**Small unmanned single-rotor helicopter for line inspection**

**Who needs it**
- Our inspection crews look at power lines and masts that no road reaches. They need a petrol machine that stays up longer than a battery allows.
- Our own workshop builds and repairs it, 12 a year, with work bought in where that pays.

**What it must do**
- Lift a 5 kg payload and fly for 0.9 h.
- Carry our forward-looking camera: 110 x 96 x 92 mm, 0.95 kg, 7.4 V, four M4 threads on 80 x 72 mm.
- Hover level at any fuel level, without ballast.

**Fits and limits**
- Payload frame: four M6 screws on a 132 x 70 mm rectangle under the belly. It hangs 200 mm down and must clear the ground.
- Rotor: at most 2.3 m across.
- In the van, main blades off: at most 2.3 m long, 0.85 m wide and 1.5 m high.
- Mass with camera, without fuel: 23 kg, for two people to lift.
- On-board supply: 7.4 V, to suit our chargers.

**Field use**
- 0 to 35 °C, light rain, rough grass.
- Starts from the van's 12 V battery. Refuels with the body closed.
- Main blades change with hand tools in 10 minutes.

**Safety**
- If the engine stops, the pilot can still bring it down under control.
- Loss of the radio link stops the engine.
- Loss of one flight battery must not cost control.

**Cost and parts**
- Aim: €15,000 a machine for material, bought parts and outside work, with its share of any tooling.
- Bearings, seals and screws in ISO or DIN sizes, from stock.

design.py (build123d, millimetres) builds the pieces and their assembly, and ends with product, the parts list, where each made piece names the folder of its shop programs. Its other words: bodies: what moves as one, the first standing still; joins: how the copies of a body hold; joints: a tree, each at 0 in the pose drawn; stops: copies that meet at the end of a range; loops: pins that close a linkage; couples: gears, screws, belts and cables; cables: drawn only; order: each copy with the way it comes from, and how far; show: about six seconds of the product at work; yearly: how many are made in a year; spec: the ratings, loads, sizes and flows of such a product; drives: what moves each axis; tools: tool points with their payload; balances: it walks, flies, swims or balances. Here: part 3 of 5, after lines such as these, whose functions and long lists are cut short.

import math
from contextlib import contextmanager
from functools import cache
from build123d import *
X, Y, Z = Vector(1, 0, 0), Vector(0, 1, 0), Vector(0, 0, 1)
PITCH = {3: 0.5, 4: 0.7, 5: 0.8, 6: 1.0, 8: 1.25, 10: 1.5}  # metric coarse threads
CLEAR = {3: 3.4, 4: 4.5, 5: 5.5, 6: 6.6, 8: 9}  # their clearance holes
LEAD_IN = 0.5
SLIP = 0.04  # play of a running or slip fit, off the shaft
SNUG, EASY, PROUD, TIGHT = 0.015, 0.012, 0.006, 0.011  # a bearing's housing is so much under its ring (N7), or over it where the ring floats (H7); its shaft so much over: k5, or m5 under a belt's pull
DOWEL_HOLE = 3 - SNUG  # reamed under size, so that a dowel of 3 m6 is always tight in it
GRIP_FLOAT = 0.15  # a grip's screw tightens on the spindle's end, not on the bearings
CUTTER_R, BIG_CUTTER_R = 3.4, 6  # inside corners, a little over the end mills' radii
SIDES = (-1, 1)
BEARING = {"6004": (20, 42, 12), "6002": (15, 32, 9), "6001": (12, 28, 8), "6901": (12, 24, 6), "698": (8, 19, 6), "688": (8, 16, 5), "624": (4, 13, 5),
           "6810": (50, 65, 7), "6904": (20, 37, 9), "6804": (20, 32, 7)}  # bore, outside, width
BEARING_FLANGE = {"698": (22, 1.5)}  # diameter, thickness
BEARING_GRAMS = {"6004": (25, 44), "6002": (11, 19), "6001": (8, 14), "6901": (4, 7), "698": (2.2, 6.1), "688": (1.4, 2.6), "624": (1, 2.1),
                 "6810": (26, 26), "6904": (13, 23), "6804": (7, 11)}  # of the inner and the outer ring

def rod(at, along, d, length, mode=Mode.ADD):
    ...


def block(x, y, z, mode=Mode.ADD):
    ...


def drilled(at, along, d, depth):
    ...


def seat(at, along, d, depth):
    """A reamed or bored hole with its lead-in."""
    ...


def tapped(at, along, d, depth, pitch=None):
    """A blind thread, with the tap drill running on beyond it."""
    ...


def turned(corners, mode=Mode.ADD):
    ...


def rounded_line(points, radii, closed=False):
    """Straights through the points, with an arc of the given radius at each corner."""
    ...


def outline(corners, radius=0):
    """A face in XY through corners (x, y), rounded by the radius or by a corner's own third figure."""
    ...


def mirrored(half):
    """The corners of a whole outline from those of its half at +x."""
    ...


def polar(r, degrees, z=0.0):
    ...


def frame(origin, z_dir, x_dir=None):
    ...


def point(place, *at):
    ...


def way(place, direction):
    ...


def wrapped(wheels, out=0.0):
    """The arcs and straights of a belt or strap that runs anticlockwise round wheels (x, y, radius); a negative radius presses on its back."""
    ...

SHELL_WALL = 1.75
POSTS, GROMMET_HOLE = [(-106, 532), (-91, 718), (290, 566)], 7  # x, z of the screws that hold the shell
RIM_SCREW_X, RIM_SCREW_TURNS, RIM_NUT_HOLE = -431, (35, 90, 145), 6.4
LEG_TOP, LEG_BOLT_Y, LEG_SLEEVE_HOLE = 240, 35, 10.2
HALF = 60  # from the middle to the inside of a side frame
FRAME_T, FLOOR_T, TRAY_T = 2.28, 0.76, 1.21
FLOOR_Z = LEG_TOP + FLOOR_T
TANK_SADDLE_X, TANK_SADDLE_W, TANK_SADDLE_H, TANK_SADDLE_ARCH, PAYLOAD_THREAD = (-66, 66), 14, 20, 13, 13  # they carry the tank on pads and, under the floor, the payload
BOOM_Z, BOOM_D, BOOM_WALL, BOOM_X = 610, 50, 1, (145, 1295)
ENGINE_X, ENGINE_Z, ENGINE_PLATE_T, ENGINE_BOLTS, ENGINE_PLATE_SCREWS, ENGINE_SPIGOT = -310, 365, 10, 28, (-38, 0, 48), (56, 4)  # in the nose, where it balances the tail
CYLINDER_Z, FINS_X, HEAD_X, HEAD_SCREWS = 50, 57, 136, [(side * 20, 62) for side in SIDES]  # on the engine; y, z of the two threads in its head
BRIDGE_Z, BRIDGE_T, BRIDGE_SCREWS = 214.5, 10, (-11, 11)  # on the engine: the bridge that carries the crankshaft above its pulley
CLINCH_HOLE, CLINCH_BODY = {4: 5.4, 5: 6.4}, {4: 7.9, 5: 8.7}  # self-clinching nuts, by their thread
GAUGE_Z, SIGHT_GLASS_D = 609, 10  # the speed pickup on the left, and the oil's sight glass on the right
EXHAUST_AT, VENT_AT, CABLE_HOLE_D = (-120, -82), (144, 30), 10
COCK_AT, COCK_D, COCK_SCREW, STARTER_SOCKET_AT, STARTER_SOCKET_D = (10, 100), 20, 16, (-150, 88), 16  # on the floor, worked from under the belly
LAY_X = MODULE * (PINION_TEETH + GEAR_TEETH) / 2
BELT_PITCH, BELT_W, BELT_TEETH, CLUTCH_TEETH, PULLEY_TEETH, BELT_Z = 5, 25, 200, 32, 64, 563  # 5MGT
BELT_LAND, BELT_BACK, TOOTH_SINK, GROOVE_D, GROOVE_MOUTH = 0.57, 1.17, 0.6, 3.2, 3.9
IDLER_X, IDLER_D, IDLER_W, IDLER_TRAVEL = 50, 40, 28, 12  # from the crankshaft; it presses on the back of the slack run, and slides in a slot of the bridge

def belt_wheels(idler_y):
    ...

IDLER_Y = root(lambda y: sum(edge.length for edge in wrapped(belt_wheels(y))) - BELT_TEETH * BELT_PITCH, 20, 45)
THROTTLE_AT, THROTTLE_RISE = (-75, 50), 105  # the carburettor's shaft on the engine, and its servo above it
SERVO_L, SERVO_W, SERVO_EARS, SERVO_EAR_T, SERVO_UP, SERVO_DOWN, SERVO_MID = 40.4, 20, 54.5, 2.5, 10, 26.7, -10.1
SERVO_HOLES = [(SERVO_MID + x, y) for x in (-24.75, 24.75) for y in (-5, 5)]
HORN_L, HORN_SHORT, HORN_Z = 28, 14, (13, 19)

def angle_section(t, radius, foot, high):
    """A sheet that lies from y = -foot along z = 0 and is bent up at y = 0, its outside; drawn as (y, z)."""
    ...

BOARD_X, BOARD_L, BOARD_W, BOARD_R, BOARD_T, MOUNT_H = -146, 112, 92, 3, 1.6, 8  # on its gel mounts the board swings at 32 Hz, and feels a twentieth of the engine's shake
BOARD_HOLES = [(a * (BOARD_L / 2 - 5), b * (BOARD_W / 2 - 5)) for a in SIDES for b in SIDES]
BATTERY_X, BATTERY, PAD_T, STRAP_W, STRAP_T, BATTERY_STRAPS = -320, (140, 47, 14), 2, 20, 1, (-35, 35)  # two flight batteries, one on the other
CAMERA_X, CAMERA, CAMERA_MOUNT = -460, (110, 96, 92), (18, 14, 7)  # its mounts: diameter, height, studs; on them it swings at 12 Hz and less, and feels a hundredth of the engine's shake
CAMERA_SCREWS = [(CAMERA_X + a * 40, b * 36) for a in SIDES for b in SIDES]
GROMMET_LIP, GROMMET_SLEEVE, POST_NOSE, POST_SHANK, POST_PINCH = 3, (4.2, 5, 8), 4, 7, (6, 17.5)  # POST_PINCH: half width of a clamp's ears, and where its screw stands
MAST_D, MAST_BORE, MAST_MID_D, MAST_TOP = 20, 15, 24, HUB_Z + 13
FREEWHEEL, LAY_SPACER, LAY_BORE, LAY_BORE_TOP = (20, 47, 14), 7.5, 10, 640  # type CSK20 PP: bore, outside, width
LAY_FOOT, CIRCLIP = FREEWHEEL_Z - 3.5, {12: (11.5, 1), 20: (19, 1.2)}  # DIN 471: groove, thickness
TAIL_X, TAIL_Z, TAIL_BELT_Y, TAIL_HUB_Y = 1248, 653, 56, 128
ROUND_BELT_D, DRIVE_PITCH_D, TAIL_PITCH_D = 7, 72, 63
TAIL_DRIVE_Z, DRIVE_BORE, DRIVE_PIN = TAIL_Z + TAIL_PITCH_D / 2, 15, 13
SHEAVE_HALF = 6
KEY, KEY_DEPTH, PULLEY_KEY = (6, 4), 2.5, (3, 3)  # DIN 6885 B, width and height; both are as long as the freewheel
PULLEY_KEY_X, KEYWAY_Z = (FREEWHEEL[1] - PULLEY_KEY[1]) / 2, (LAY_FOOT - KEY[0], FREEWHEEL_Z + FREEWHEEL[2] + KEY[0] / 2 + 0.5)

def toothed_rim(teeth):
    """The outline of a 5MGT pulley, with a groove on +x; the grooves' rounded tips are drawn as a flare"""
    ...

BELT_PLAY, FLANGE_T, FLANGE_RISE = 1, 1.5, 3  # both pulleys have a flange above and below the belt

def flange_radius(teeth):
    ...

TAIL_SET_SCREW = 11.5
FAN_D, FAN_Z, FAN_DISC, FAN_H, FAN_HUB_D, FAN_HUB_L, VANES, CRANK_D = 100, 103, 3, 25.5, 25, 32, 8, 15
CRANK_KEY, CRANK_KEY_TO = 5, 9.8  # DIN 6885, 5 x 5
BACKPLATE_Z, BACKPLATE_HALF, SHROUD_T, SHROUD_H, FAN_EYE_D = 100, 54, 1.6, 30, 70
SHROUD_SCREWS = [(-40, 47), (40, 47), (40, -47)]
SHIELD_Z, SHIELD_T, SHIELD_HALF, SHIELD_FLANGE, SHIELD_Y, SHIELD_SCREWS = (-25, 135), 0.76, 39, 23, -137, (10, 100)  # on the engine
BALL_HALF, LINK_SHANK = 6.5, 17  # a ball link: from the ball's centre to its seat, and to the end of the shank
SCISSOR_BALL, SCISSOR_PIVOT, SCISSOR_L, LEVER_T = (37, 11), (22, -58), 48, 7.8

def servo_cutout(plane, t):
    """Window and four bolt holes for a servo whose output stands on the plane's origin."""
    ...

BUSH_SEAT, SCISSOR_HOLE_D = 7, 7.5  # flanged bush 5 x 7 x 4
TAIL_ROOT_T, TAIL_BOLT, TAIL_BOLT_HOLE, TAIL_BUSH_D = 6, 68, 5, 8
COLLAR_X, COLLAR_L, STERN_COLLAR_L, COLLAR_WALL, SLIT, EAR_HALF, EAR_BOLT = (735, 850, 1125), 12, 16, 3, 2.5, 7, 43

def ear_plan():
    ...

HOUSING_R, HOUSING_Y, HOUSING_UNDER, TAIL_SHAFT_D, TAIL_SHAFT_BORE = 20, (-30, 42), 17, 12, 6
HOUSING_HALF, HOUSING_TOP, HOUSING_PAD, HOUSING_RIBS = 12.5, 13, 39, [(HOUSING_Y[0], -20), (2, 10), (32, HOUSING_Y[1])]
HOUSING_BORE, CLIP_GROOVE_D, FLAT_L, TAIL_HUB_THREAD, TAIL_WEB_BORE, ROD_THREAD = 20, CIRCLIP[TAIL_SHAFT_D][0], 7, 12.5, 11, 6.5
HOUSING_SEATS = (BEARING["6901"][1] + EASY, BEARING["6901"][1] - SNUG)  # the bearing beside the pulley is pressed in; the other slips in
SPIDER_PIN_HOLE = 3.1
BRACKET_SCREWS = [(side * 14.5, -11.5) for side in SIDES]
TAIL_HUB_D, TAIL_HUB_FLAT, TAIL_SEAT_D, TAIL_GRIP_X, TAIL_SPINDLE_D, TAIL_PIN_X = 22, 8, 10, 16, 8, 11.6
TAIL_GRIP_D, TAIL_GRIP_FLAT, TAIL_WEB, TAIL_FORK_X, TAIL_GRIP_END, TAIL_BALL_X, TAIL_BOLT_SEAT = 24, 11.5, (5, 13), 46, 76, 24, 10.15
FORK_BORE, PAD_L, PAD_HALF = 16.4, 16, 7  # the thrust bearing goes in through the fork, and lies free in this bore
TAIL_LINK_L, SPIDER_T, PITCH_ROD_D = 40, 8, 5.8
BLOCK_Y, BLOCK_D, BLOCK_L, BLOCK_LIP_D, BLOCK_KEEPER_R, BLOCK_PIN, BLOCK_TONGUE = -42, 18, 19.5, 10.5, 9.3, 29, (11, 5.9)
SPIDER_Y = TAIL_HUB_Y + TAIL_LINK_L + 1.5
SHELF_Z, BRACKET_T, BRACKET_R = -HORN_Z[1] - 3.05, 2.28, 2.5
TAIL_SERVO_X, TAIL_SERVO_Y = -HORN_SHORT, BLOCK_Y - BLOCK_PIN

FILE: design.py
def make_tail_housing():
    """A clamp on the boom, with the shaft's tunnel in three ribs. x aft, y along the tail shaft, z up."""
    drop, ring_r = TAIL_Z - BOOM_Z, BOOM_D / 2 + COLLAR_WALL
    with BuildPart() as housing:
        for low, high in HOUSING_RIBS:
            extrude(Plane.XZ.offset(-high) * outline(mirrored([(HOUSING_R, -HOUSING_UNDER), (HOUSING_R, HOUSING_R, HOUSING_R - 0.5)])), high - low, dir=-Y)
        with BuildSketch(Plane.YZ) as plan:
            with Locations((0, -drop)):
                Circle(ring_r)
                add(ear_plan())
                Rectangle(HOUSING_PAD, 12, align=(Align.MIN, Align.CENTER))
            add(outline([(HOUSING_Y[0], -HOUSING_UNDER), (HOUSING_Y[1], -HOUSING_UNDER), (HOUSING_Y[1], HOUSING_TOP), (HOUSING_Y[0], HOUSING_TOP)]))
            fillet([v for v in plan.vertices() if abs(math.hypot(v.X, v.Y + drop) - ring_r) < 0.01], 4.2)
            with Locations((0, -drop)):
                Circle(BOOM_D / 2, mode=Mode.SUBTRACT)
            with Locations((0, -drop - 40)):
                Rectangle(SLIT, 40, mode=Mode.SUBTRACT)
        extrude(amount=HOUSING_HALF, both=True)
        drilled(Y * HOUSING_Y[0], Y, HOUSING_BORE, HOUSING_Y[1] - HOUSING_Y[0])
        for y, inward, d in zip(HOUSING_Y, (Y, -Y), HOUSING_SEATS):
            seat(Y * y, inward, d, BEARING["6901"][2])
        for x, z in BRACKET_SCREWS:
            tapped((x, HOUSING_Y[0], z), Y, 3, 7)
        drilled((0, -EAR_HALF, -drop - EAR_BOLT), Y, CLEAR[5], 2 * EAR_HALF)
        drilled((0, HOUSING_PAD, -drop), -Y, 4, HOUSING_PAD)
    return housing.part


CLIP_GROOVE, TAIL_SHAFT_END = (HOUSING_Y[0] - 1.6, HOUSING_Y[0] - 0.5), TAIL_HUB_Y + TAIL_HUB_FLAT + 7  # circlip DIN 471, 12 x 1
TAIL_JOURNAL_R = (TAIL_SHAFT_D + PROUD) / 2
TAIL_SHAFT = [(TAIL_SHAFT_BORE / 2, HOUSING_Y[0] - 4), (TAIL_JOURNAL_R, HOUSING_Y[0] - 4, LEAD_IN), (TAIL_JOURNAL_R, CLIP_GROOVE[0]), (CLIP_GROOVE_D / 2, CLIP_GROOVE[0]), (CLIP_GROOVE_D / 2, CLIP_GROOVE[1]),
              (TAIL_JOURNAL_R, CLIP_GROOVE[1]), (TAIL_JOURNAL_R, HOUSING_Y[1]), (7.25, HOUSING_Y[1], 0.3), (7.25, TAIL_BELT_Y - SHEAVE_HALF, 0.3), ((TAIL_SHAFT_D - SLIP) / 2, TAIL_BELT_Y - SHEAVE_HALF),
              ((TAIL_SHAFT_D - SLIP) / 2, TAIL_HUB_Y - TAIL_HUB_FLAT), ((TAIL_SEAT_D - SLIP) / 2, TAIL_HUB_Y - TAIL_HUB_FLAT), ((TAIL_SEAT_D - SLIP) / 2, TAIL_SHAFT_END, 0.6), (TAIL_SHAFT_BORE / 2, TAIL_SHAFT_END)]
SHAFT_FLATS = [(TAIL_BELT_Y + TAIL_SET_SCREW, 5.3), (TAIL_HUB_Y, 4.4)]  # where, and how far from the axis


def make_tail_shaft():
    with BuildPart() as shaft:
        turned(TAIL_SHAFT)
        for z, y in SHAFT_FLATS:
            block((-6, 6), (y, 7), (z - FLAT_L / 2, z + FLAT_L / 2), Mode.SUBTRACT)
    return shaft.part


TAIL_THRUST = TAIL_WEB[1] + BEARING["688"][2] + 0.5
TAIL_SPINDLE_END = TAIL_GRIP_X + TAIL_THRUST + 5 + GRIP_FLOAT
TAIL_SPINDLE_R = (TAIL_SPINDLE_D - 0.02) / 2  # a push fit
TAIL_HUB_HALF = [(TAIL_HUB_D / 2, TAIL_GRIP_X - 1, 0.3), (5, TAIL_GRIP_X - 1), (5, TAIL_GRIP_X), (TAIL_SPINDLE_R, TAIL_GRIP_X), (TAIL_SPINDLE_R, TAIL_SPINDLE_END, 0.3), (0, TAIL_SPINDLE_END)]
TAIL_HUB = [*[(c[0], -c[1], *c[2:]) for c in TAIL_HUB_HALF[::-1]], *TAIL_HUB_HALF]


def make_tail_hub():
    """Like the tail grips, drawn with z along the blades, y toward a leading edge, and the shaft's free end at +x."""
    with BuildPart() as hub:
        turned(TAIL_HUB)
        for side in SIDES:
            block(sorted((side * TAIL_HUB_FLAT, side * 12)), (-12, 12), (-TAIL_GRIP_X, TAIL_GRIP_X), Mode.SUBTRACT)
            tapped(Z * side * TAIL_SPINDLE_END, Z * -side, 5, TAIL_HUB_THREAD)
        seat(X * -TAIL_HUB_FLAT, X, TAIL_SEAT_D, 2 * TAIL_HUB_FLAT)
        drilled((-TAIL_HUB_FLAT, 0, TAIL_PIN_X), X, DOWEL_HOLE, 2 * TAIL_HUB_FLAT)
        drilled(Y * 12, -Y, 4, 12)
    return hub.part


TAIL_SEAT_R = (BEARING["688"][1] - SNUG) / 2
TAIL_GRIP = [(TAIL_SEAT_R, TAIL_GRIP_X, 0.3), (TAIL_GRIP_D / 2, TAIL_GRIP_X, LEAD_IN), (TAIL_GRIP_D / 2, TAIL_GRIP_END, 1.5), (FORK_BORE / 2, TAIL_GRIP_END, 0.3),
             (FORK_BORE / 2, TAIL_GRIP_X + TAIL_THRUST - 0.3), (TAIL_SEAT_R, TAIL_GRIP_X + TAIL_THRUST - 0.8),
             (TAIL_SEAT_R, TAIL_GRIP_X + TAIL_WEB[1]), (TAIL_WEB_BORE / 2, TAIL_GRIP_X + TAIL_WEB[1]), (TAIL_WEB_BORE / 2, TAIL_GRIP_X + TAIL_WEB[0]), (TAIL_SEAT_R, TAIL_GRIP_X + TAIL_WEB[0])]


def make_tail_grip():
    with BuildPart() as grip:
        turned(TAIL_GRIP)
        block((-TAIL_ROOT_T / 2 - 0.05, TAIL_ROOT_T / 2 + 0.05), (-13, 13), (TAIL_FORK_X, TAIL_GRIP_END), Mode.SUBTRACT)
        block((-6, 6), (TAIL_GRIP_FLAT, 13), (TAIL_GRIP_X, TAIL_BALL_X + 5), Mode.SUBTRACT)
        for side in SIDES:
            block(sorted((side * TAIL_BOLT_SEAT, side * 13)), (-8, 8), (TAIL_BOLT - 6, TAIL_GRIP_END), Mode.SUBTRACT)
        drilled((-13, 0, TAIL_BOLT), X, TAIL_BOLT_HOLE, 26)
        drilled((0, 13, TAIL_BALL_X), -Y, 3, 13)
    return grip.part


def make_tail_fork_pad():
    """One on each face of the blade's root fills the grip's bore, so that the bolt clamps the root's bush and works in shear. Drawn like the grip, about the bolt"""
    with BuildPart() as pad:
        Cylinder((FORK_BORE - SLIP) / 2, PAD_L)
        block((TAIL_ROOT_T / 2, FORK_BORE), (-PAD_HALF, PAD_HALF), (-PAD_L, PAD_L), Mode.INTERSECT)
        drilled((0, 0, 0), X, TAIL_BOLT_HOLE, FORK_BORE)
    return pad.part


def make_pitch_spider():
    """x along the tail blades, y toward a leading edge, z along the shaft."""
    half = [(TAIL_BALL_X + 4, TAIL_GRIP_FLAT, 1), (TAIL_BALL_X - 4, TAIL_GRIP_FLAT, 1), (TAIL_BALL_X - 8, 5.5, CUTTER_R), (-TAIL_PIN_X - 2, 5.5, 8), (-TAIL_BALL_X - 4, -1, 3)]
    with BuildPart() as spider:
        extrude(outline([*half, *[(-x, -y, r) for x, y, r in half]]), SPIDER_T / 2, both=True)
        seat(Z * SPIDER_T / 2, -Z, 4, SPIDER_T)
        for side in SIDES:
            drilled((side * TAIL_PIN_X, 0, -SPIDER_T / 2), Z, SPIDER_PIN_HOLE, SPIDER_T)
            tapped((side * TAIL_BALL_X, side * TAIL_GRIP_FLAT, 0), Y * -side, 3, 8)
    return spider.part


ROD_SHOULDERS, ROD_JOURNAL = (BLOCK_Y, SPIDER_Y - SPIDER_T / 2), 2 * BEARING["624"][2]
PITCH_ROD = [(0, ROD_SHOULDERS[0] - ROD_JOURNAL - ROD_THREAD), (1.99, ROD_SHOULDERS[0] - ROD_JOURNAL - ROD_THREAD, 0.5), (1.99, ROD_SHOULDERS[0]), (PITCH_ROD_D / 2, ROD_SHOULDERS[0]), (PITCH_ROD_D / 2, ROD_SHOULDERS[1]),
             (1.98, ROD_SHOULDERS[1]), (1.98, ROD_SHOULDERS[1] + SPIDER_T + ROD_THREAD, 0.5), (0, ROD_SHOULDERS[1] + SPIDER_T + ROD_THREAD)]


def make_pitch_rod():
    with BuildPart() as pitch_rod:
        turned(PITCH_ROD)  # M4 at both ends
    return pitch_rod.part


def make_pitch_block():
    """Drawn along z, from its mouth; the servo's pin stands along y."""
    with BuildPart() as pitch_block:
        extrude(outline(mirrored([(0, -11, BLOCK_D / 2), (15.5, 0, 3.4), (0, 11, BLOCK_D / 2)])), BLOCK_L, dir=Z)
        Box(*BLOCK_TONGUE, BLOCK_PIN + 5, align=(Align.CENTER, Align.CENTER, Align.MIN))
        seat((0, 0, 0), Z, BEARING["624"][1] - SNUG, ROD_JOURNAL)
        drilled((0, 0, 0), Z, BLOCK_LIP_D, BLOCK_L - 2)
        for side in SIDES:  # for the screws and washers that keep the bearings in
            tapped(X * side * BLOCK_KEEPER_R, Z, 3, 9)
        with BuildSketch(Plane.XZ):
            with Locations((-0.4, BLOCK_PIN)):
                SlotCenterToCenter(2, 4.05)
        extrude(amount=4, both=True, mode=Mode.SUBTRACT)
    return pitch_block.part


SHELF_X, SHELF_W, BRACKET_LEG_X, BRACKET_TOP = (-56, 20), 56, -20, -6


def make_tail_servo_bracket():
    under = SHELF_Z - BRACKET_T
    with BuildPart() as bracket:
        extrude(Plane.YZ.offset(BRACKET_LEG_X) * Pos(HOUSING_Y[0], under) * angle_section(BRACKET_T, BRACKET_R, 8, BRACKET_TOP - under), SHELF_X[1] - BRACKET_LEG_X, dir=X)
        near, far = HOUSING_Y[0] - BRACKET_T - BRACKET_R, HOUSING_Y[0] - SHELF_W
        extrude(Plane.XY.offset(under) * outline([(BRACKET_LEG_X, near), (BRACKET_LEG_X, near - 4), (SHELF_X[0], far + 30, 5), (SHELF_X[0], far, 3), (8, far, 3), (SHELF_X[1], near - 8, 10),
                                                  (SHELF_X[1], near)]), BRACKET_T, dir=Z)
        servo_cutout(Plane((TAIL_SERVO_X, TAIL_SERVO_Y, under)), BRACKET_T)
        drilled(Y * HOUSING_Y[0], -Y, 22, BRACKET_T)
        for x, z in BRACKET_SCREWS:
            drilled((x, HOUSING_Y[0], z), -Y, CLEAR[3], BRACKET_T)
    return bracket.part


def make_control_board():
    """Flight controller, and the servos' supply from either battery"""
    with BuildPart() as board:
        with BuildSketch():
            RectangleRounded(BOARD_L, BOARD_W, BOARD_R)
            with Locations(*BOARD_HOLES):
                Circle(1.6, mode=Mode.SUBTRACT)
        extrude(amount=BOARD_T)
    return board.part


# ---------------------------------------------------------------- standard parts
BUTTON_HEAD = {4: 7.6, 5: 9.5}
SOCKET = {3: 2.5, 4: 3, 5: 4, 6: 5, 8: 6}
NUT = {3: (5.5, 2.4, 4), 4: (7, 3.2, 5), 5: (8, 4.7, 6.2), 6: (10, 5.2, 7)}  # ISO 10511: across flats, hexagon, height
THIN_NUT = {8: (13, 4), 10: (16, 5), 12: (18, 6)}
WASHER = {3: (3.2, 7, 0.5), 4: (4.3, 9, 0.8), 5: (5.3, 10, 1), 6: (6.4, 12, 1.6), 8: (8.4, 16, 1.6), 10: (10.5, 20, 2)}
THRUST = {"51102": (15, 28, 9), "F8-16M": (8, 16, 5)}
SHOULDER = {4: (3, 7, 7, 3), 5: (4, 8, 9, 4), 6: (5, 9.5, 10, 4.5), 8: (6, 11, 13, 5.5)}  # ISO 7379: thread, its length, head, its height

def hexagon(flats, z0, z1, mode=Mode.ADD):
    extrude(Face(Wire.make_polygon([polar(flats / math.sqrt(3), 60 * k, z0) for k in range(6)])), z1 - z0, dir=Z, mode=mode)


def make_cap_screw(d, length):
    head, high = 1.5 * d + 1, d
    with BuildPart() as screw:
        turned([(0, -length), (d / 2, -length, 0.12 * d), (d / 2, 0), (head / 2, 0), (head / 2, high, 0.09 * d), (0, high)])
        hexagon(SOCKET[d], 0.45 * high, high, Mode.SUBTRACT)
    return screw.part


def make_button_screw(d, length):
    head, high = BUTTON_HEAD[d], 0.55 * d
    with BuildPart() as screw:
        turned([(0, -length), (d / 2, -length, 0.12 * d), (d / 2, 0), (head / 2, 0), (head / 2, 0.15 * high), (0.42 * head, 0.55 * high), (0.24 * head, high), (0, high)])
        hexagon(0.6 * d, 0.4 * high, high, Mode.SUBTRACT)
    return screw.part


def make_hexagon_screw(d, length):
    with BuildPart() as screw:
        hexagon(NUT[d][0], 0, {4: 2.8, 6: 4}[d])
        turned([(0, -length), (d / 2, -length, 0.12 * d), (d / 2, 0), (0, 0)])
    return screw.part


def make_set_screw(d, length):
    with BuildPart() as screw:
        turned([(0, -length), (d / 2, -length, 0.12 * d), (d / 2, 0), (0, 0)])
        hexagon(d / 2, -2, 0, Mode.SUBTRACT)
    return screw.part


def make_shoulder_screw(d, length):
    thread, thread_l, head, high = SHOULDER[d]
    with BuildPart() as screw:
        turned([(0, -thread_l), (thread / 2, -thread_l, 0.12 * thread), (thread / 2, 0), (d / 2 - 0.01, 0), (d / 2 - 0.01, length), (head / 2, length), (head / 2, length + high, 0.4), (0, length + high)])
        hexagon(d / 2, length + high / 2, length + high, Mode.SUBTRACT)
    return screw.part


def hexagon_nut(d, flats, high):
    hexagon(flats, 0, high)
    turned([(d / 2, 0), (flats / 2, 0), (flats * 0.6, flats * 0.08), (flats * 0.6, high - flats * 0.08), (flats / 2, high), (d / 2, high)], Mode.INTERSECT)


def make_lock_nut(d):
    flats, high, whole = NUT[d]
    with BuildPart() as nut:
        hexagon_nut(d, flats, high)
        turned([(d / 2, high), (0.47 * flats, high), (0.47 * flats, whole, 0.07 * flats), (d / 2, whole)])
    return nut.part


def make_thin_nut(d):
    with BuildPart() as nut:
        hexagon_nut(d, *THIN_NUT[d])
    return nut.part


def make_clinch_nut(d):
    shank, body = CLINCH_HOLE[d] / 2, CLINCH_BODY[d] / 2
    with BuildPart() as nut:
        turned([(d / 2, -0.9), (shank, -0.9), (shank, 0), (body, 0), (body, 2), (d / 2, 2)])
    return nut.part


def make_ring(bore, d, length):
    """Washer, shim, spacer or plain bush."""
    with BuildPart() as ring:
        turned([(bore / 2, 0), (d / 2, 0), (d / 2, length), (bore / 2, length)])
    return ring.part


def make_flanged_bush(bore, d, length, flange):
    with BuildPart() as bush:
        turned([(bore / 2 + 0.01, 1), (flange / 2, 1), (flange / 2, 0), (d / 2, 0), (d / 2, 1 - length, 0.3), (bore / 2 + 0.01, 1 - length)])
    return bush.part


def make_threaded_rod(d, length):
    with BuildPart() as stud:
        turned([(0, -length), (d / 2, -length, 0.12 * d), (d / 2, 0, 0.12 * d), (0, 0)])
    return stud.part


def make_pin(d, length, bore=0):
    with BuildPart() as pin:
        turned([(bore / 2, 0), (d / 2, 0, 0.1 * d), (d / 2, length, 0.1 * d), (bore / 2, length)])
        if bore:  # a spring pin's slot
            block((0, d), (-0.05 * d, 0.05 * d), (0, length), Mode.SUBTRACT)
    return pin.part


def make_key(width, high):
    with BuildPart() as key:
        block((0, high), (-width / 2, width / 2), (0, FREEWHEEL[2]))
    return key.part


def make_circlip(shaft):
    groove, thick = CIRCLIP[shaft]
    lug = groove / 2 + 1 + shaft / 32
    with BuildPart() as clip:
        with BuildSketch():
            with Locations((0, shaft / 30)):
                Circle(0.6 * groove + 0.3)
            with Locations(*[(side * 3.3, -math.sqrt(lug ** 2 - 3.3 ** 2)) for side in SIDES]):
                Circle(1.9)
                Circle(0.85, mode=Mode.SUBTRACT)
            Circle(groove / 2, mode=Mode.SUBTRACT)
            Rectangle(3.3, shaft, align=(Align.CENTER, Align.MAX), mode=Mode.SUBTRACT)
        extrude(amount=thick)
    return clip.part


def make_inner_ring(size):
    bore, d, width = BEARING[size]
    outside = (bore + 0.32 * (d - bore)) / 2
    with BuildPart() as ring:
        turned([(bore / 2, 0, 0.3), (outside, 0), (outside, width), (bore / 2, width, 0.3)])
    return ring.part


def make_outer_ring(size):
    bore, d, width = BEARING[size]
    inside = (bore + 0.32 * (d - bore) + 0.6) / 2
    with BuildPart() as ring:
        rim = [(d / 2, width, 0.3)]
        if size in BEARING_FLANGE:
            flange, thick = BEARING_FLANGE[size]
            rim = [(d / 2, width - thick), (flange / 2, width - thick), (flange / 2, width)]
        turned([(inside, 0), (d / 2, 0, 0.3), *rim, (inside, width)])
    return ring.part


def make_thrust_seat(size):
    """The housing washer of a thrust bearing, with the caged balls."""
    bore, d, width = THRUST[size]
    return make_ring(bore + 0.4, d, 0.7 * width)


def make_thrust_runner(size):
    bore, d, width = THRUST[size]
    with BuildPart() as washer:
        turned([(bore / 2, 0.7 * width), (d / 2, 0.7 * width), (d / 2, width, 0.3), (bore / 2, width)])
    return washer.part


def make_lip_seal(shaft, d, width):
    """Its lip, and its open side, face the oil at z = 0."""
    with BuildPart() as seal:
        turned([(d / 2, 0, 0.3), (d / 2, width, 0.3), (shaft / 2 + 0.6, width), (shaft / 2 + 0.6, 2.5), (shaft / 2 - 0.02, 1.5), (shaft / 2 + 1, 0.5), (shaft / 2 + 1.8, 0.5),
                (shaft / 2 + 1.8, width - 1.5), (d / 2 - 1.2, width - 1.5), (d / 2 - 1.2, 0)])
    return seal.part


def make_filler_plug():
    with BuildPart() as plug:
        hexagon(12, 0, 7)
        rod((0, 0, 0), -Z, 8, 7)
        drilled(Z * -7, Z, 2, 14)
    return plug.part


SIGHT_GLASS_L = 6


def make_sight_glass():
    with BuildPart() as glass:
        hexagon(14, 0, 5)
        rod((0, 0, 0), -Z, SIGHT_GLASS_D, SIGHT_GLASS_L)
        drilled(Z * 2, -Z, 7, SIGHT_GLASS_L + 2)
        drilled(Z * 4, Z, 8, 1)
    return glass.part


DAMPER_L, DAMPER_BODY_L, DAMPER_STUD = (96, 142), 60, 10  # between the balls, shut and open


def make_damper_body():
    """Drawn along z, from the centre of its ball link."""
    end = LINK_SHANK + DAMPER_BODY_L
    with BuildPart() as body:
        turned([(0, LINK_SHANK - DAMPER_STUD), (2, LINK_SHANK - DAMPER_STUD, 0.5), (2, LINK_SHANK), (6.5, LINK_SHANK, 1), (6.5, end, 1), (2.03, end), (2.03, LINK_SHANK + 2), (0, LINK_SHANK + 2)])
    return body.part


def make_damper_rod():
    with BuildPart() as piston_rod:
        turned([(0, LINK_SHANK - DAMPER_STUD), (2, LINK_SHANK - DAMPER_STUD, 0.5), (2, DAMPER_L[0] - LINK_SHANK - 3), (0, DAMPER_L[0] - LINK_SHANK - 3)])
    return piston_rod.part


def make_swash_ball():
    """Inner ring of the spherical plain bearing GE20."""
    with BuildPart() as ball:
        Sphere(14.5)
        block((-15, 15), (-15, 15), (-8, 8), Mode.INTERSECT)
        drilled(Z * -8, Z, MAST_D, 16)
    return ball.part


def make_swash_seat():
    with BuildPart() as race:
        Cylinder(17.5, 12)
        Sphere(14.53, mode=Mode.SUBTRACT)
    return race.part


LINK_THREAD, BALL_D = 11, 8


def make_link_ball():
    with BuildPart() as ball:
        Sphere(BALL_D / 2)
        turned([(0, -BALL_HALF), (2.9, -BALL_HALF), (2.9, -5.8), (2.2, -5), (2.2, 5), (2.9, 5.8), (2.9, BALL_HALF), (0, BALL_HALF)])
        drilled(Z * -BALL_HALF, Z, 3.05, 2 * BALL_HALF)
    return ball.part


def make_link_eye():
    """Its shank points along x."""
    with BuildPart() as eye:
        Cylinder(6.5, 4.5)
        rod(X * 7.5, X, 7, LINK_SHANK - 7.5)
        block((0, 8), (-3, 3), (-2.25, 2.25))
        Sphere(BALL_D / 2 + 0.03, mode=Mode.SUBTRACT)
        drilled(X * LINK_SHANK, -X, 4, LINK_THREAD)
    return eye.part


def make_servo_case():
    with BuildPart() as case:
        with BuildSketch(Plane.XY.offset(-SERVO_DOWN)):
            with Locations((SERVO_MID, 0)):
                RectangleRounded(SERVO_L, SERVO_W, 1)
        extrude(amount=SERVO_DOWN + SERVO_UP)
        with BuildSketch():
            with Locations((SERVO_MID, 0)):
                RectangleRounded(SERVO_EARS, SERVO_W, 1.6)
            with Locations(*SERVO_HOLES):
                Circle(2.2, mode=Mode.SUBTRACT)
        extrude(amount=SERVO_EAR_T)
        rod(Z * SERVO_UP, Z, 13, 1.6)
        rod((-8, 0, SERVO_UP), Z, 10, 1.6)
        drilled(Z * (SERVO_UP - 0.4), Z, 6.1, 2)
    return case.part


SPLINE_D, SPLINE_TOP, SERVO_LEAD = 5.9, 15.4, (SERVO_L / 2 + SERVO_MID, 0, 4 - SERVO_DOWN)


def make_servo_output():
    with BuildPart() as output:
        turned([(0, SERVO_UP - 0.4), (SPLINE_D / 2, SERVO_UP - 0.4), (SPLINE_D / 2, SPLINE_TOP, 0.3), (0, SPLINE_TOP)])
        drilled(Z * SPLINE_TOP, -Z, 3, 5)
    return output.part


def make_servo_horn():
    """Aluminium arm for the 25-tooth spline, tapped M3 at two radii."""
    with BuildPart() as horn:
        extrude(Plane.XY.offset(HORN_Z[0]) * outline([(-6, -6, 5.5), (HORN_L + 4, -3.6, 3.4), (HORN_L + 4, 3.6, 3.4), (-6, 6, 5.5)]), HORN_Z[1] - HORN_Z[0], dir=Z)
        drilled(Z * HORN_Z[0], Z, SPLINE_D, SPLINE_TOP - HORN_Z[0])
        for x, d in ((0, 3.2), (HORN_SHORT, 3), (HORN_L, 3)):
            drilled((x, 0, HORN_Z[0]), Z, d, HORN_Z[1])
    return horn.part


def make_grommet(bore, hole, panel, lip):
    edge, barb = hole / 2 + 2.5, hole / 2 + 0.9
    with BuildPart() as grommet:
        turned([(bore / 2, -panel - lip), (barb, -panel - lip, 0.4 * lip), (barb, -panel), (hole / 2, -panel), (hole / 2, 0), (edge, 0), (edge, lip, 0.3 * lip), (bore / 2, lip)])
    return grommet.part


def make_shell_grommet():
    """Pushed through the shell from inside; its conical flange suits a sloping wall, and a rubber ring goes over its end."""
    end, spigot = -SHELL_WALL - GROMMET_LIP, GROMMET_HOLE / 2 + 0.35
    with BuildPart() as bush:
        turned([(GROMMET_SLEEVE[1] / 2, end), (spigot, end, 0.3), (spigot, 0), (6, 1), (6, GROMMET_LIP, 0.6), (GROMMET_SLEEVE[1] / 2, GROMMET_LIP)])
    return bush.part


GROMMET_RING_T = GROMMET_SLEEVE[2] - GROMMET_LIP - SHELL_WALL


def make_grommet_ring():
    """Drawn as it is squeezed, from 4 mm; the screw tightens on the steel sleeve inside."""
    with BuildPart() as ring:
        turned([(4, 0), (6, 1), (6, GROMMET_RING_T, 0.6), (4, GROMMET_RING_T)])
    return ring.part


CLIP_BORE, CLIP_REACH, CLIP_LEAF = 8, 10, 1.2
CLIP_RISE = CLIP_BORE / 2 + CLIP_LEAF


def make_cable_clip():
    """Its screw stands at the origin; the cable runs along x."""
    with BuildPart() as clip:
        extrude(outline([(-4.5, -4.5, 4), (4.5, -4.5, 4), (4.5, CLIP_REACH), (-4.5, CLIP_REACH)]), 2 * CLIP_LEAF)
        rod((-4.5, CLIP_REACH, CLIP_RISE), X, 2 * CLIP_RISE - 0.2, 9)
        drilled((-4.5, CLIP_REACH, CLIP_RISE), X, CLIP_BORE, 9)
        drilled((0, 0, 0), Z, CLEAR[3], 2 * CLIP_LEAF)
    return clip.part


def make_rim_nut():
    """Its knurled shank is pressed into the shell from inside."""
    with BuildPart() as nut:
        turned([(2, -1.5), (RIM_NUT_HOLE / 2, -1.5, 0.2), (RIM_NUT_HOLE / 2, 0), (4.4, 0), (4.4, 3, 0.3), (2, 3)])
    return nut.part


def make_board_mount():
    with BuildPart() as mount:
        turned([(0, -6), (1.5, -6, 0.3), (1.5, 0), (4, 0), (4, MOUNT_H), (1.5, MOUNT_H), (1.5, MOUNT_H - 4.2), (0, MOUNT_H - 4.2)])
    return mount.part


def make_camera_mount():
    d, high, stud = CAMERA_MOUNT
    with BuildPart() as mount:
        turned([(0, -stud), (2, -stud, 0.4), (2, 0), (d / 2, 0), (d / 2, high), (2, high), (2, high + stud, 0.4), (0, high + stud)])
    return mount.part


# ---------------------------------------------------------------- units that are bought
PORT_X, PORT_Y, PORT_FLANGE, PORT_SCREWS, PLUG_X, PLUG_D = 85, -58, (28, 46), 17, 168, 16
FIN, FIN_PITCH, FINS = (116, 86, 1.8), 5, 16
CRANK_BEARING_Z, LEVER_Y = BRIDGE_Z + 0.5, (26, HALF + FRAME_T + SERVO_EAR_T - HORN_Z[1] - 2 * BALL_HALF)
CRANK_NUT_Z, SHOES_Z = CRANK_BEARING_Z + BEARING["6002"][2], (155, 173)
CLUTCH_Z, FUEL_NIPPLE, ENGINE_SENSOR, STARTER_AT, STARTER_D = FAN_Z + FAN_HUB_L, (THROTTLE_AT[0], 0, 24), (30, 48, 87), (-47, 36.5, 20), 35


def backplate(out=0.0):
    half = BACKPLATE_HALF + out
    return outline([(-half, -half, 50 + out), (FINS_X + 4 + out, -half), (FINS_X + 4 + out, half), (-half, half, 12 + out)])


def port_flange(y, out=0.0, mode=Mode.ADD):
    (long, high) = (size / 2 + out for size in PORT_FLANGE)
    block((PORT_X - long, PORT_X + long), y, (CYLINDER_Z - high, CYLINDER_Z + high), mode)


def make_engine_case():
    """Two-stroke of 85 cc, shaft up, cylinder aft, finned for a fan, with carburettor, air filter and starter motor."""
    with BuildPart() as case:
        with BuildSketch(*[Plane.YZ.offset(HEAD_X - k * FIN_PITCH) for k in range(FINS - 1)]):  # fins
            with Locations((0, CYLINDER_Z)):
                RectangleRounded(*FIN[:2], 6)
        extrude(amount=-FIN[2])
        port_flange((-HALF, -30), 6, Mode.SUBTRACT)  # lanes for the air round the exhaust port
        block((FINS_X, FINS_X + 4), (-HALF + 1, HALF - 1), (CYLINDER_Z - FIN[1] / 2, BACKPLATE_Z - 2))  # the last fin closes the duct
        with BuildSketch():  # foot
            RectangleRounded(76, 76, 8)
        extrude(amount=14)
        rod((0, 0, 0), -Z, ENGINE_SPIGOT[0] - SLIP, ENGINE_SPIGOT[1])
        rod((0, 0, 0), Z, 84, BACKPLATE_Z)
        extrude(Plane.XY.offset(BACKPLATE_Z) * backplate(), 6, dir=-Z)
        for at in SHROUD_SCREWS:
            rod((*at, BACKPLATE_Z), Z, 7, SHROUD_H)
        rod((30, 0, CYLINDER_Z), X, 60, HEAD_X - 30)
        rod((HEAD_X, 0, CYLINDER_Z), X, PLUG_D, PLUG_X - HEAD_X)  # spark plug and cap
        port_flange((PORT_Y, -15))
        drilled((PORT_X, PORT_Y, CYLINDER_Z), Y, 19, 30)
        rod((-30, 0, CYLINDER_Z), -X, 30, 30)
        block((-92, -58), (-20, 20), (CYLINDER_Z - 17, CYLINDER_Z + 17))  # carburettor
        rod((-92, 0, CYLINDER_Z), -X, 46, 20)
        rod((THROTTLE_AT[0], 20, THROTTLE_AT[1]), Y, 12, LEVER_Y[0] - 20.3)
        rod(FUEL_NIPPLE, Z, 5, 9)
        rod(ENGINE_SENSOR, Z, 10, 7)  # ignition pick-up
        rod(STARTER_AT, Z, STARTER_D, BACKPLATE_Z - 5 - STARTER_AT[2])
        drilled((THROTTLE_AT[0], 8, THROTTLE_AT[1]), Y, 6.05, 20)
        drilled(Z * 5, Z, CRANK_D + 0.05, BACKPLATE_Z)
        for d, at, along, depth in engine_threads():
            drilled(at, along, d, depth)
    return case.part


def engine_threads():
    return [*[(6, Vector(a * ENGINE_BOLTS, b * ENGINE_BOLTS, 0), Z, 12) for a in SIDES for b in SIDES], *[(3, Vector(x, y, BACKPLATE_Z + SHROUD_H), -Z, 9) for x, y in SHROUD_SCREWS],
            *[(5, Vector(PORT_X, PORT_Y, CYLINDER_Z + side * PORT_SCREWS), Y, 14) for side in SIDES], *[(4, Vector(HEAD_X, y, z), -X, 8) for y, z in HEAD_SCREWS]]


def make_crankshaft():
    with BuildPart() as crank:
        turned([(0, 5.1), (CRANK_D / 2, 5.1), (CRANK_D / 2, BACKPLATE_Z + 0.1), (11, BACKPLATE_Z + 0.1), (11, FAN_Z), ((CRANK_D - 0.02) / 2, FAN_Z),
                ((CRANK_D - 0.02) / 2, CRANK_NUT_Z - 0.5, LEAD_IN), (5, CRANK_NUT_Z - 0.5), (5, CRANK_NUT_Z + 10, 0.6), (0, CRANK_NUT_Z + 10)])
        block((0, CRANK_KEY_TO - 0.2), (-CRANK_KEY / 2 + 0.01, CRANK_KEY / 2 - 0.01), (FAN_Z + 2, SHOES_Z[1]))
    return crank.part


def make_throttle_lever():
    """Drawn about its shaft, from its inner face; the arm points along x."""
    with BuildPart() as lever:
        extrude(outline([(-6, -6, 5.5), (HORN_L + 4, -3.6, 3.4), (HORN_L + 4, 3.6, 3.4), (-6, 6, 5.5)]), LEVER_Y[1] - LEVER_Y[0])
        rod((0, 0, 0), -Z, 6, LEVER_Y[0] - 8.1)
        drilled(X * HORN_L, Z, 3, 8)
    return lever.part


def make_clutch_hub():
    """Its long neck keeps the drum clear of the fan's eye."""
    with BuildPart() as hub:
        turned([(CRANK_D / 2, CLUTCH_Z), (11.5, CLUTCH_Z), (11.5, SHOES_Z[0]), (36, SHOES_Z[0]), (36, SHOES_Z[1]), (12, SHOES_Z[1]), (12, CRANK_BEARING_Z - 1.5), (10, CRANK_BEARING_Z - 1.5),
                (10, CRANK_BEARING_Z), (CRANK_D / 2, CRANK_BEARING_Z)])
        with BuildSketch(Plane.XY.offset(SHOES_Z[0])):  # three shoes
            with PolarLocations(31, 3, 60):
                SlotOverall(26, 9)
        extrude(amount=SHOES_Z[1] - SHOES_Z[0], mode=Mode.SUBTRACT)
        block((0, CRANK_KEY_TO), (-CRANK_KEY / 2, CRANK_KEY / 2), (CLUTCH_Z, SHOES_Z[1] + 2), Mode.SUBTRACT)
    return hub.part


def make_clutch_drum():
    low, high = (BELT_Z - ENGINE_Z + side * (BELT_W / 2 + BELT_PLAY) for side in SIDES)
    flange = flange_radius(CLUTCH_TEETH)
    with BuildPart() as drum:
        turned([(36, SHOES_Z[0] - 2), (39, SHOES_Z[0] - 2), (39, SHOES_Z[1] + 4, 1), (16, SHOES_Z[1] + 4), (16, low - FLANGE_T), (flange, low - FLANGE_T), (flange, low), (14, low), (14, high), (flange, high),
                (flange, high + FLANGE_T), (12, high + FLANGE_T), (12, SHOES_Z[1] + 1), (36, SHOES_Z[1] + 1)])
        extrude(Plane.XY.offset(low) * toothed_rim(CLUTCH_TEETH), high - low, dir=Z)
        drilled(Z * (low - 1), Z, 24, high)
    return drum.part


SILENCER_AT, SILENCER_Z, SILENCER_D, PIPE_D, PIPE_END, HANGER_T = (150, -98), (-15, 125), 62, 22, LEG_TOP - 14 - ENGINE_Z, 2


def make_silencer():
    """Drawn on the engine, over its lagging. It stands outside the left frame, and its tail pipe goes down through the floor."""
    (x, y), (low, high), outlet = SILENCER_AT, SILENCER_Z, (EXHAUST_AT[0] - ENGINE_X, EXHAUST_AT[1])
    hanger = (ENGINE_PLATE_SCREWS[-1], -HALF - FRAME_T, -ENGINE_PLATE_T / 2)
    header = rounded_line([(PORT_X, PORT_Y, CYLINDER_Z), (PORT_X, y, CYLINDER_Z), (x - 20, y, CYLINDER_Z)], [20])
    tail_pipe = rounded_line([(x, y, low + 10), (x, y, low - 20), (*outlet, low - 65), (*outlet, PIPE_END)], [25, 25])
    with BuildPart() as silencer:
        port_flange((PORT_Y - 5, PORT_Y))
        block((hanger[0] - 9, x + 6), (hanger[1] - HANGER_T, hanger[1]), (hanger[2] - 7, hanger[2] + 7))
        block((x - 6, x + 6), (y, hanger[1]), (hanger[2] - 6, hanger[2] + 6))
        for z in SHIELD_SCREWS:
            rod((x, SHIELD_Y + SHIELD_T, z), Y, 10, 12)
        for wall, mode in ((0, Mode.ADD), (1, Mode.SUBTRACT)):
            rod((x, y, low + wall), Z, SILENCER_D - 2 * wall, high - low - 2 * wall, mode)
            for pipe in (header, tail_pipe):
                sweep(Face(Wire.make_circle(PIPE_D / 2 - wall, Plane(pipe[0] @ 0, z_dir=pipe[0] % 0))), path=Wire(pipe), mode=mode)
        for at in (hanger, *[(PORT_X, PORT_Y, CYLINDER_Z + side * PORT_SCREWS) for side in SIDES]):
            drilled(at, -Y, CLEAR[5], 5)
        for z in SHIELD_SCREWS:
            drilled((x, SHIELD_Y + SHIELD_T, z), Y, 4, 6.5)
    return silencer.part


def make_freewheel_inner():
    bore, d, width = FREEWHEEL
    with BuildPart() as race:
        turned([(bore / 2, 0, 0.3), (14, 0), (14, width), (bore / 2, width, 0.3)])
        block((0, bore / 2 - KEY_DEPTH + KEY[1] + 0.1), (-KEY[0] / 2, KEY[0] / 2), (0, width), Mode.SUBTRACT)
    return race.part


def make_freewheel_outer():
    bore, d, width = FREEWHEEL
    with BuildPart() as race:
        turned([(14, 0.5), (19, 0.5), (19, 0), ((d + SNUG) / 2, 0, LEAD_IN), ((d + SNUG) / 2, width, LEAD_IN), (19, width), (19, width - 0.5), (14, width - 0.5)])
        block((PULLEY_KEY_X, d), (-PULLEY_KEY[0] / 2, PULLEY_KEY[0] / 2), (0, width), Mode.SUBTRACT)
    return race.part


IDLER_AXLE_D, IDLER_THREAD, IDLER_TOP = 12, 12, ENGINE_Z + BRIDGE_Z - BELT_Z


def make_idler_roller():
    with BuildPart() as roller:
        turned([(IDLER_AXLE_D / 2 + 0.05, -IDLER_W / 2), (IDLER_D / 2, -IDLER_W / 2, 0.5), (IDLER_D / 2, IDLER_W / 2, 0.5), (IDLER_AXLE_D / 2 + 0.05, IDLER_W / 2)])
    return roller.part


def make_idler_axle():
    shoulder = IDLER_W / 2 + 0.1
    with BuildPart() as axle:
        turned([(0, -shoulder - 1.5), (8, -shoulder - 1.5), (8, -shoulder), (IDLER_AXLE_D / 2, -shoulder), (IDLER_AXLE_D / 2, shoulder), (9, shoulder), (9, IDLER_TOP), (0, IDLER_TOP)])
        drilled(Z * IDLER_TOP, -Z, 6, IDLER_THREAD)
    return axle.part


def belt_teeth():
    """The middle of each tooth."""
    teeth, along = [], 0
    for edge in wrapped(belt_wheels(IDLER_Y)):
        while along < edge.length and len(teeth) < BELT_TEETH:
            teeth.append(edge @ (along / edge.length) + Z.cross(edge % (along / edge.length)) * (BELT_LAND + TOOTH_SINK))
            along += BELT_PITCH
        along -= edge.length
    return teeth


def in_mesh(x):
    """The turn that brings the grooves of the pulley at x to the belt's teeth."""
    tooth = max(belt_teeth(), key=lambda at: at.X * x)
    return Rot(0, 0, math.degrees(math.atan2(tooth.Y, tooth.X - x)))


def make_main_belt():
    with BuildPart() as belt:
        with BuildSketch():
            for out, mode in ((BELT_BACK, Mode.ADD), (-BELT_LAND, Mode.SUBTRACT)):
                add(Face(Wire(wrapped(belt_wheels(IDLER_Y), out))), mode=mode)
            with Locations(*belt_teeth()):
                Circle(GROOVE_D / 2 - 0.1)
        extrude(amount=BELT_W / 2, both=True)
    return belt.part


def make_tail_belt():
    """Takes a quarter turn on its way from the layshaft to the tail shaft."""
    front, rear, span = Vector(LAY_X, 0, TAIL_DRIVE_Z), Vector(TAIL_X, TAIL_BELT_Y, TAIL_Z), TAIL_X - LAY_X
    sway = [math.degrees(math.atan((TAIL_BELT_Y - side * DRIVE_PITCH_D / 2) / span)) for side in (1, -1)]
    sag = math.degrees(math.atan(TAIL_PITCH_D / span))
    ahead = Edge.make_three_point_arc(*[front + polar(DRIVE_PITCH_D / 2, turn) for turn in (90 + sway[0], 180, 270 + sway[1])])
    behind = Edge.make_three_point_arc(*[rear + polar(TAIL_PITCH_D / 2, turn).rotate(Axis.X, 90) for turn in (90, 0, -90 - sag)])
    path = [ahead, Edge.make_line(ahead @ 1, behind @ 0), behind, Edge.make_line(behind @ 1, ahead @ 0)]
    with BuildPart() as belt:
        for edge in path:
            sweep(Face(Wire.make_circle(ROUND_BELT_D / 2, Plane(edge @ 0, z_dir=edge % 0))), path=edge)
            with Locations(edge @ 0):
                Sphere(ROUND_BELT_D / 2 + 0.03)
    return belt.part


TANK_X, TANK_HALF, TANK_H, TANK_R, TANK_WALL, TANK_STRAP_W = (-88, 137), 58, 156, 15, 1.5, 25
TANK_Z, DIP_TUBE, FILLER_AT = FLOOR_Z + TANK_SADDLE_H + PAD_T, (50, 32, TANK_H + 14), (95, -32)
TANK_NIPPLES = [Vector(FILLER_AT[0], FILLER_AT[1] + side * 8, TANK_H + 30) for side in SIDES]  # filling, vent


def make_tank():
    with BuildPart() as tank:
        for wall, mode in ((0, Mode.ADD), (TANK_WALL, Mode.SUBTRACT)):
            room = Solid.make_box(TANK_X[1] - TANK_X[0] - 2 * wall, 2 * (TANK_HALF - wall), TANK_H - 2 * wall, Plane((TANK_X[0] + wall, wall - TANK_HALF, wall)))
            add(room.fillet(TANK_R - wall, room.edges()), mode=mode)
        rod((*FILLER_AT, TANK_H - TANK_WALL), Z, 34, 22)  # cap
        for at in TANK_NIPPLES:
            rod(at, -Z, 5, 12)
            drilled(at, -Z, 3, 34)
        rod((*DIP_TUBE[:2], TANK_H - 4), Z, 14, 8)
        rod(DIP_TUBE, -Z, 5, DIP_TUBE[2] - 6)
        drilled(DIP_TUBE, -Z, 3, DIP_TUBE[2] - 6)
    return tank.part


def make_tank_strap():
    """Runs round the tank and through the arches of both saddles."""
    (front, rear), arch = (TANK_X[0] + TANK_R, TANK_X[1] - TANK_R), FLOOR_Z + TANK_SADDLE_ARCH - TANK_Z
    corners = [*[(x + side * TANK_SADDLE_W / 2, arch + 0.5, 0.5) for x, side in zip(TANK_SADDLE_X, SIDES)],
               *[(x, z, TANK_R) for x, z in ((rear, TANK_R), (rear, TANK_H - TANK_R), (front, TANK_H - TANK_R), (front, TANK_R))]]
    with BuildPart() as strap:
        for out, mode in ((STRAP_T, Mode.ADD), (0, Mode.SUBTRACT)):
            extrude(Plane.XZ * Face(Wire(wrapped(corners, out))), TANK_STRAP_W / 2, both=True, mode=mode)
    return strap.part


COCK_FLANGE, COCK_NECK, COCK_NIPPLES = 6, 6, [Vector(side * 22, 0, 14) for side in SIDES]  # outlet, inlet


def make_fuel_cock():
    """Its flange stands on the floor, and its neck goes down through it."""
    with BuildPart() as cock:
        with BuildSketch():
            RectangleRounded(2 * COCK_SCREW + 9, COCK_D + 4, 8)
        extrude(amount=COCK_FLANGE)
        rod((0, 0, 0), -Z, COCK_D, COCK_NECK)
        rod((0, 0, 0), Z, 15, 22)
        rod(COCK_NIPPLES[0], X, 5.5, 2 * COCK_NIPPLES[1].X)
        drilled(COCK_NIPPLES[0], X, 3, 2 * COCK_NIPPLES[1].X)
        drilled(Z * -COCK_NECK, Z, 8.05, COCK_NECK + 19)
        for side in SIDES:
            drilled(X * side * COCK_SCREW, Z, 3, COCK_FLANGE)
    return cock.part


def make_fuel_tap():
    with BuildPart() as tap:
        rod(Z * 19, -Z, 8, COCK_NECK + 19.2)
        block((-30, 6), (-4, 4), (-COCK_NECK - 7, -COCK_NECK - 0.2))
        drilled(COCK_NIPPLES[0], X, 2.9, 2 * COCK_NIPPLES[1].X)
    return tap.part


STARTER_SOCKET, CHARGE_SOCKET_SIZES = (STARTER_SOCKET_D, 22, 22, 11), (12, 15, 14, 9)


def make_panel_socket(neck, flange, length, mouth):
    """Its flange lies on the panel, at z = 0."""
    with BuildPart() as socket:
        turned([(0, -length), (neck / 2, -length, LEAD_IN), (neck / 2, 0), (flange / 2, 0), (flange / 2, 2, LEAD_IN), (mouth / 2, 2), (mouth / 2, -8), (0, -8)])
    return socket.part


def make_panel_nut(d):
    with BuildPart() as nut:
        hexagon_nut(d, d + 3, 3)
    return nut.part


FUEL_VALVE_DEPTH = 24


def make_fuel_valve():
    """Opens only for the pump's probe."""
    with BuildPart() as valve:
        hexagon(14, -12, 0)
        turned([(0, -FUEL_VALVE_DEPTH), (2.5, -FUEL_VALVE_DEPTH, 0.5), (2.5, 0), (5, 0), (5, 8, 0.6), (0, 8)])
        drilled(Z * -FUEL_VALVE_DEPTH, Z, 3, FUEL_VALVE_DEPTH + 8)
    return valve.part


def make_box(length, width, height, radius=3):
    """Battery, pad, receiver, kill switch or ignition unit."""
    with BuildPart() as box:
        with BuildSketch():
            RectangleRounded(length, width, radius)
        extrude(amount=height)
        chamfer(box.edges().group_by(Axis.Z)[-1], 0.8)
    return box.part


RECEIVER, IGNITION, KILL_SWITCH = (34, 46, 14), (64, 32, 22), (40, 16, 8)


def make_battery_strap(width, high):
    """Runs round a battery and through two slots in the sheet under it."""
    with BuildPart() as strap:
        for out, mode in ((STRAP_T, Mode.ADD), (0, Mode.SUBTRACT)):
            block((-STRAP_W / 2, STRAP_W / 2), (-width / 2 - out, width / 2 + out), (-TRAY_T - out, PAD_T + high + out), mode)
    return strap.part


def make_camera():
    with BuildPart() as camera:
        add(make_box(*CAMERA, 8))
        rod((-CAMERA[0] / 2, 0, CAMERA[2] / 2), -X, 56, 35)  # lens
        drilled((-CAMERA[0] / 2 - 35, 0, CAMERA[2] / 2), X, 48, 4)
        for x, y in CAMERA_SCREWS:
            drilled((x - CAMERA_X, y, 0), Z, 4, 9)
    return camera.part


PICKUP_L, PICKUP_GAP = 40, 1.2


def make_pickup():
    with BuildPart() as pickup:
        turned([(0, 0), (4, 0, 0.5), (4, PICKUP_L, 0.5), (0, PICKUP_L)])
    return pickup.part


SWITCH_PIVOT, SWITCH_TILT, SWITCH_TABS, SWITCH_DEPTH = 7.8, 12, (-9.5, 0), 28


def make_switch_case():
    with BuildPart() as case:
        block((-14.5, 14.5), (-8.75, 8.75), (-20, 0))
        rod((0, 0, 0), Z, 12, 12)
        for x in SWITCH_TABS:
            block((x - 0.4, x + 0.4), (-3.15, 3.15), (-SWITCH_DEPTH, -20))
        with Locations(Z * SWITCH_PIVOT):
            Sphere(4.03, mode=Mode.SUBTRACT)
        drilled(Z * (SWITCH_PIVOT + 1), Z, 6.6, 5)
    return case.part


def make_switch_lever():
    with BuildPart() as lever:
        Sphere(4)
        turned([(0, 0), (1.5, 0), (1.5, 6), (2.1, 16.5, 0.9), (0, 16.5)])
    return lever.part


# ---------------------------------------------------------------- where each copy stands, on which body, and in what order it goes in
PLACES, BODIES, JOINS, JOINTS, LOOPS, STANDARD = {}, {"frame": []}, [], [], [], {}
STEPS = [[]]


def numbers(vector):
    return [round(c, 4) + 0.0 for c in Vector(vector)]


def fit(name, place, body="frame"):
    PLACES.setdefault(name, []).append(place)
    BODIES.setdefault(body, []).append(f"{name}-{len(PLACES[name])}")
    return BODIES[body][-1]


def put(copies, comes_from=None, travel=0, **words):
    step = {"put": [copies] if isinstance(copies, str) else copies, **words}
    STEPS[-1].append(step if comes_from is None else {**step, "from": numbers(Vector(comes_from).normalized()), "travel": travel})
    return copies


def mount(name, place, comes_from=None, travel=0, body="frame", **words):
    return put(fit(name, place, body), comes_from, travel, **words)


@contextmanager
def built_aside(name, comes_from=None, travel=0, **words):
    STEPS.append([])
    yield
    group = STEPS.pop()
    STEPS[-1].append({"group": name, "steps": group})
    put(f"@{name}", comes_from, travel, **words)


def join(kind, one, *others):
    JOINS.extend([one, other, kind] for other in others)


def joint(name, kind, on, at, axis, **words):
    """The body that moves has the joint's name."""
    JOINTS.append({"name": name, "type": kind, "on": on, "moves": name, "at": numbers(at), "axis": numbers(axis), **words})


def standard(name, code, maker, *sizes, **words):
    STANDARD[name] = (maker, sizes, {"bought": code, **words})
    return name


def thread(male, d, start, end, pitch=None):
    return {"male": male, "d": d, "pitch": pitch or PITCH[d], "from": numbers(start), "to": numbers(end)}


def screws(d, length, seats, out, body="frame", button=False, lock="thread lock", finish=None):
    kind = ("Button", "ISO7380", make_button_screw) if button else ("Cap", "ISO4762", make_cap_screw)
    name = standard(f"{kind[0]} screw M{d}x{length}" + (f", {lock}" if lock else ""), f"{kind[1]} M{d}x{length}", kind[2], d, length,
                    finish=finish or ("stainless steel" if button else "blackened steel"))
    return put([fit(name, frame(at, out), body) for at in seats], out, length + 3)


def hexagon_screw(d, length, at, out):
    """For a place that only a spanner reaches."""
    return mount(standard(f"Hexagon screw M{d}x{length}, thread lock", f"ISO4017 M{d}x{length}", make_hexagon_screw, d, length), frame(at, out), out, length + 3)


def clinch_nuts(sheet, holes, half_width, d=4):
    """Inside both flanges of a channel."""
    name = standard(f"Clinch nut M{d}", f"CLINCH M{d}", make_clinch_nut, d)
    for side in SIDES:
        join("press", sheet, *put([fit(name, frame((x, side * half_width, z), Y * -side)) for x, z in holes], Y * -side, 4))


def nuts(d, seats, out, body="frame", travel=12):
    name = standard(f"Lock nut M{d}", f"ISO10511 M{d}", make_lock_nut, d)
    return put([fit(name, frame(at, out), body) for at in seats], out, travel)


def bolts(d, length, seats, out, grip, body="frame", button=False):
    screws(d, length, seats, out, body, button, lock=None)
    nuts(d, [Vector(at) - out * grip for at in seats], -out, body, length - grip + 2)


def thin_nut(d, pitch, at, out, travel, body="frame"):
    return mount(standard(f"Thin nut M{d}x{pitch}, thread lock", f"ISO4035 M{d}x{pitch}", make_thin_nut, d), frame(at, out), out, travel, body)


def washers(d, seats, out, body="frame", travel=5):
    """Returns the seats on top of them."""
    name = standard(f"Washer M{d}", f"ISO7089 M{d}", make_ring, *WASHER[d])
    put([fit(name, frame(at, out), body) for at in seats], out, travel)
    return [Vector(at) + out * WASHER[d][2] for at in seats]


def steel(grams, **words):
    return {"material": "steel", "finish": "steel", "grams": round(grams, 1), **words}


def ring(kind, bore, d, length, at, out, travel, body="frame", material="steel", more=""):
    name = f"{kind} {bore} x {d} x {length}"
    standard(name, name.lower() + more, make_ring, bore + 0.02, d, length, material=material, finish=material, grams=round((0.0021 if material == "aluminium" else 0.0062) * (d * d - bore * bore) * length, 1))
    return mount(name, frame(at, out), out, travel, body)


def shoulder_screw(d, length, at, out, body):
    size, thread_l = SHOULDER[d][:2]
    name = standard(f"Shoulder screw {d}x{length}, thread lock", f"shoulder screw {d} x {length}, M{size}, 12.9", make_shoulder_screw, d, length,
                    **steel(0.0062 * d * d * (length + 15), threads=[thread(True, size, (0, 0, 0), Z * -thread_l)]))
    return mount(name, frame(at, out), out, length + thread_l + 2, body)


def fitted_bolt(d, length, head_seat, out, grip, body):
    """A shoulder screw through a reamed hole, with washer and lock nut."""
    size = SHOULDER[d][0]
    shoulder_screw(d, length, head_seat - out * length, out, body)
    nuts(size, washers(size, [head_seat - out * grip], -out, body, 14), -out, body)


def set_screw(top, out, body="frame"):
    return mount(standard("Set screw M4x6, thread lock", "ISO4026 M4x6", make_set_screw, 4, 6, finish="blackened steel"), frame(top, out), out, 10, body)

def lip_seal(sizes, at, out, holder, travel=9):
    """Its oil side is at at, and it comes from out."""
    name = standard("Shaft seal {}x{}x{}".format(*sizes), "radial shaft seal DIN 3760 A {} x {} x {}, NBR".format(*sizes), make_lip_seal, *sizes, material="rubber NBR", finish="black rubber",
                    grams=round(sizes[1] * sizes[2] / 30, 1))
    join("press", holder, mount(name, frame(at, out), out, travel))


def spring_pin(d, length, middle, out, body):
    name = standard(f"Spring pin {d}x{length}", f"slotted spring pin ISO 8752 {d} x {length}", make_pin, d, length, 0.6 * d, **steel(0.004 * d * d * length))
    return mount(name, frame(middle - out * length / 2, out), out, length + 3, body)


def bearing(size, at, out, travel, inner_body, outer_body):
    """Greased for life, behind two rubber seals. It stands on at and comes from out."""
    kind = {"6810": "thin section, ", "698": "flanged, ", "6904": "thin section, "}.get(size, "")
    code = "bearing {}-2RS, sealed, {}{} x {} x {}".format(size, kind, *BEARING[size])
    names = [standard(f"Bearing {size} {side} ring", code, maker, size, **steel(weight))
             for side, maker, weight in zip(("inner", "outer"), (make_inner_ring, make_outer_ring), BEARING_GRAMS[size])]
    return put([fit(name, frame(at, out), body) for name, body in zip(names, (inner_body, outer_body))], out, travel)


def thrust_bearing(size, at, out, travel, seat_body, runner_body):
    bore, d, width = THRUST[size]
    names = [standard(f"Thrust bearing {size} {side}", f"axial ball bearing {bore} x {d} x {width}, type {size}", maker, size, **steel(share * (d * d - bore * bore) * width))
             for side, maker, share in (("seat", make_thrust_seat, 0.0032), ("runner", make_thrust_runner, 0.0016))]
    put([fit(name, frame(at, out), body) for name, body in zip(names, (seat_body, runner_body))], out, travel)


def flanged_bush(sizes, at, out, body, holder, **words):
    """Bushes and spring pins come oversize for their reamed holes, and are drawn as fitted"""
    name = standard("Flanged bush {}x{}x{}".format(*sizes), "flanged composite bush {} x {} x {}, flange {}".format(*sizes), make_flanged_bush, *sizes, material="bronze", finish="bronze", grams=round(sizes[0] * sizes[2] / 30, 1))
    join("press", holder, mount(name, frame(at, out), None if words else out, sizes[2] + 2, body, **words))


def lever_bushes(place, x, body, lever):
    for z, side in ((0, -1), (LEVER_T, 1)):
        flanged_bush((5, BUSH_SEAT, 4, 11), point(place, x, 0, z), way(place, Z * side), body, lever)
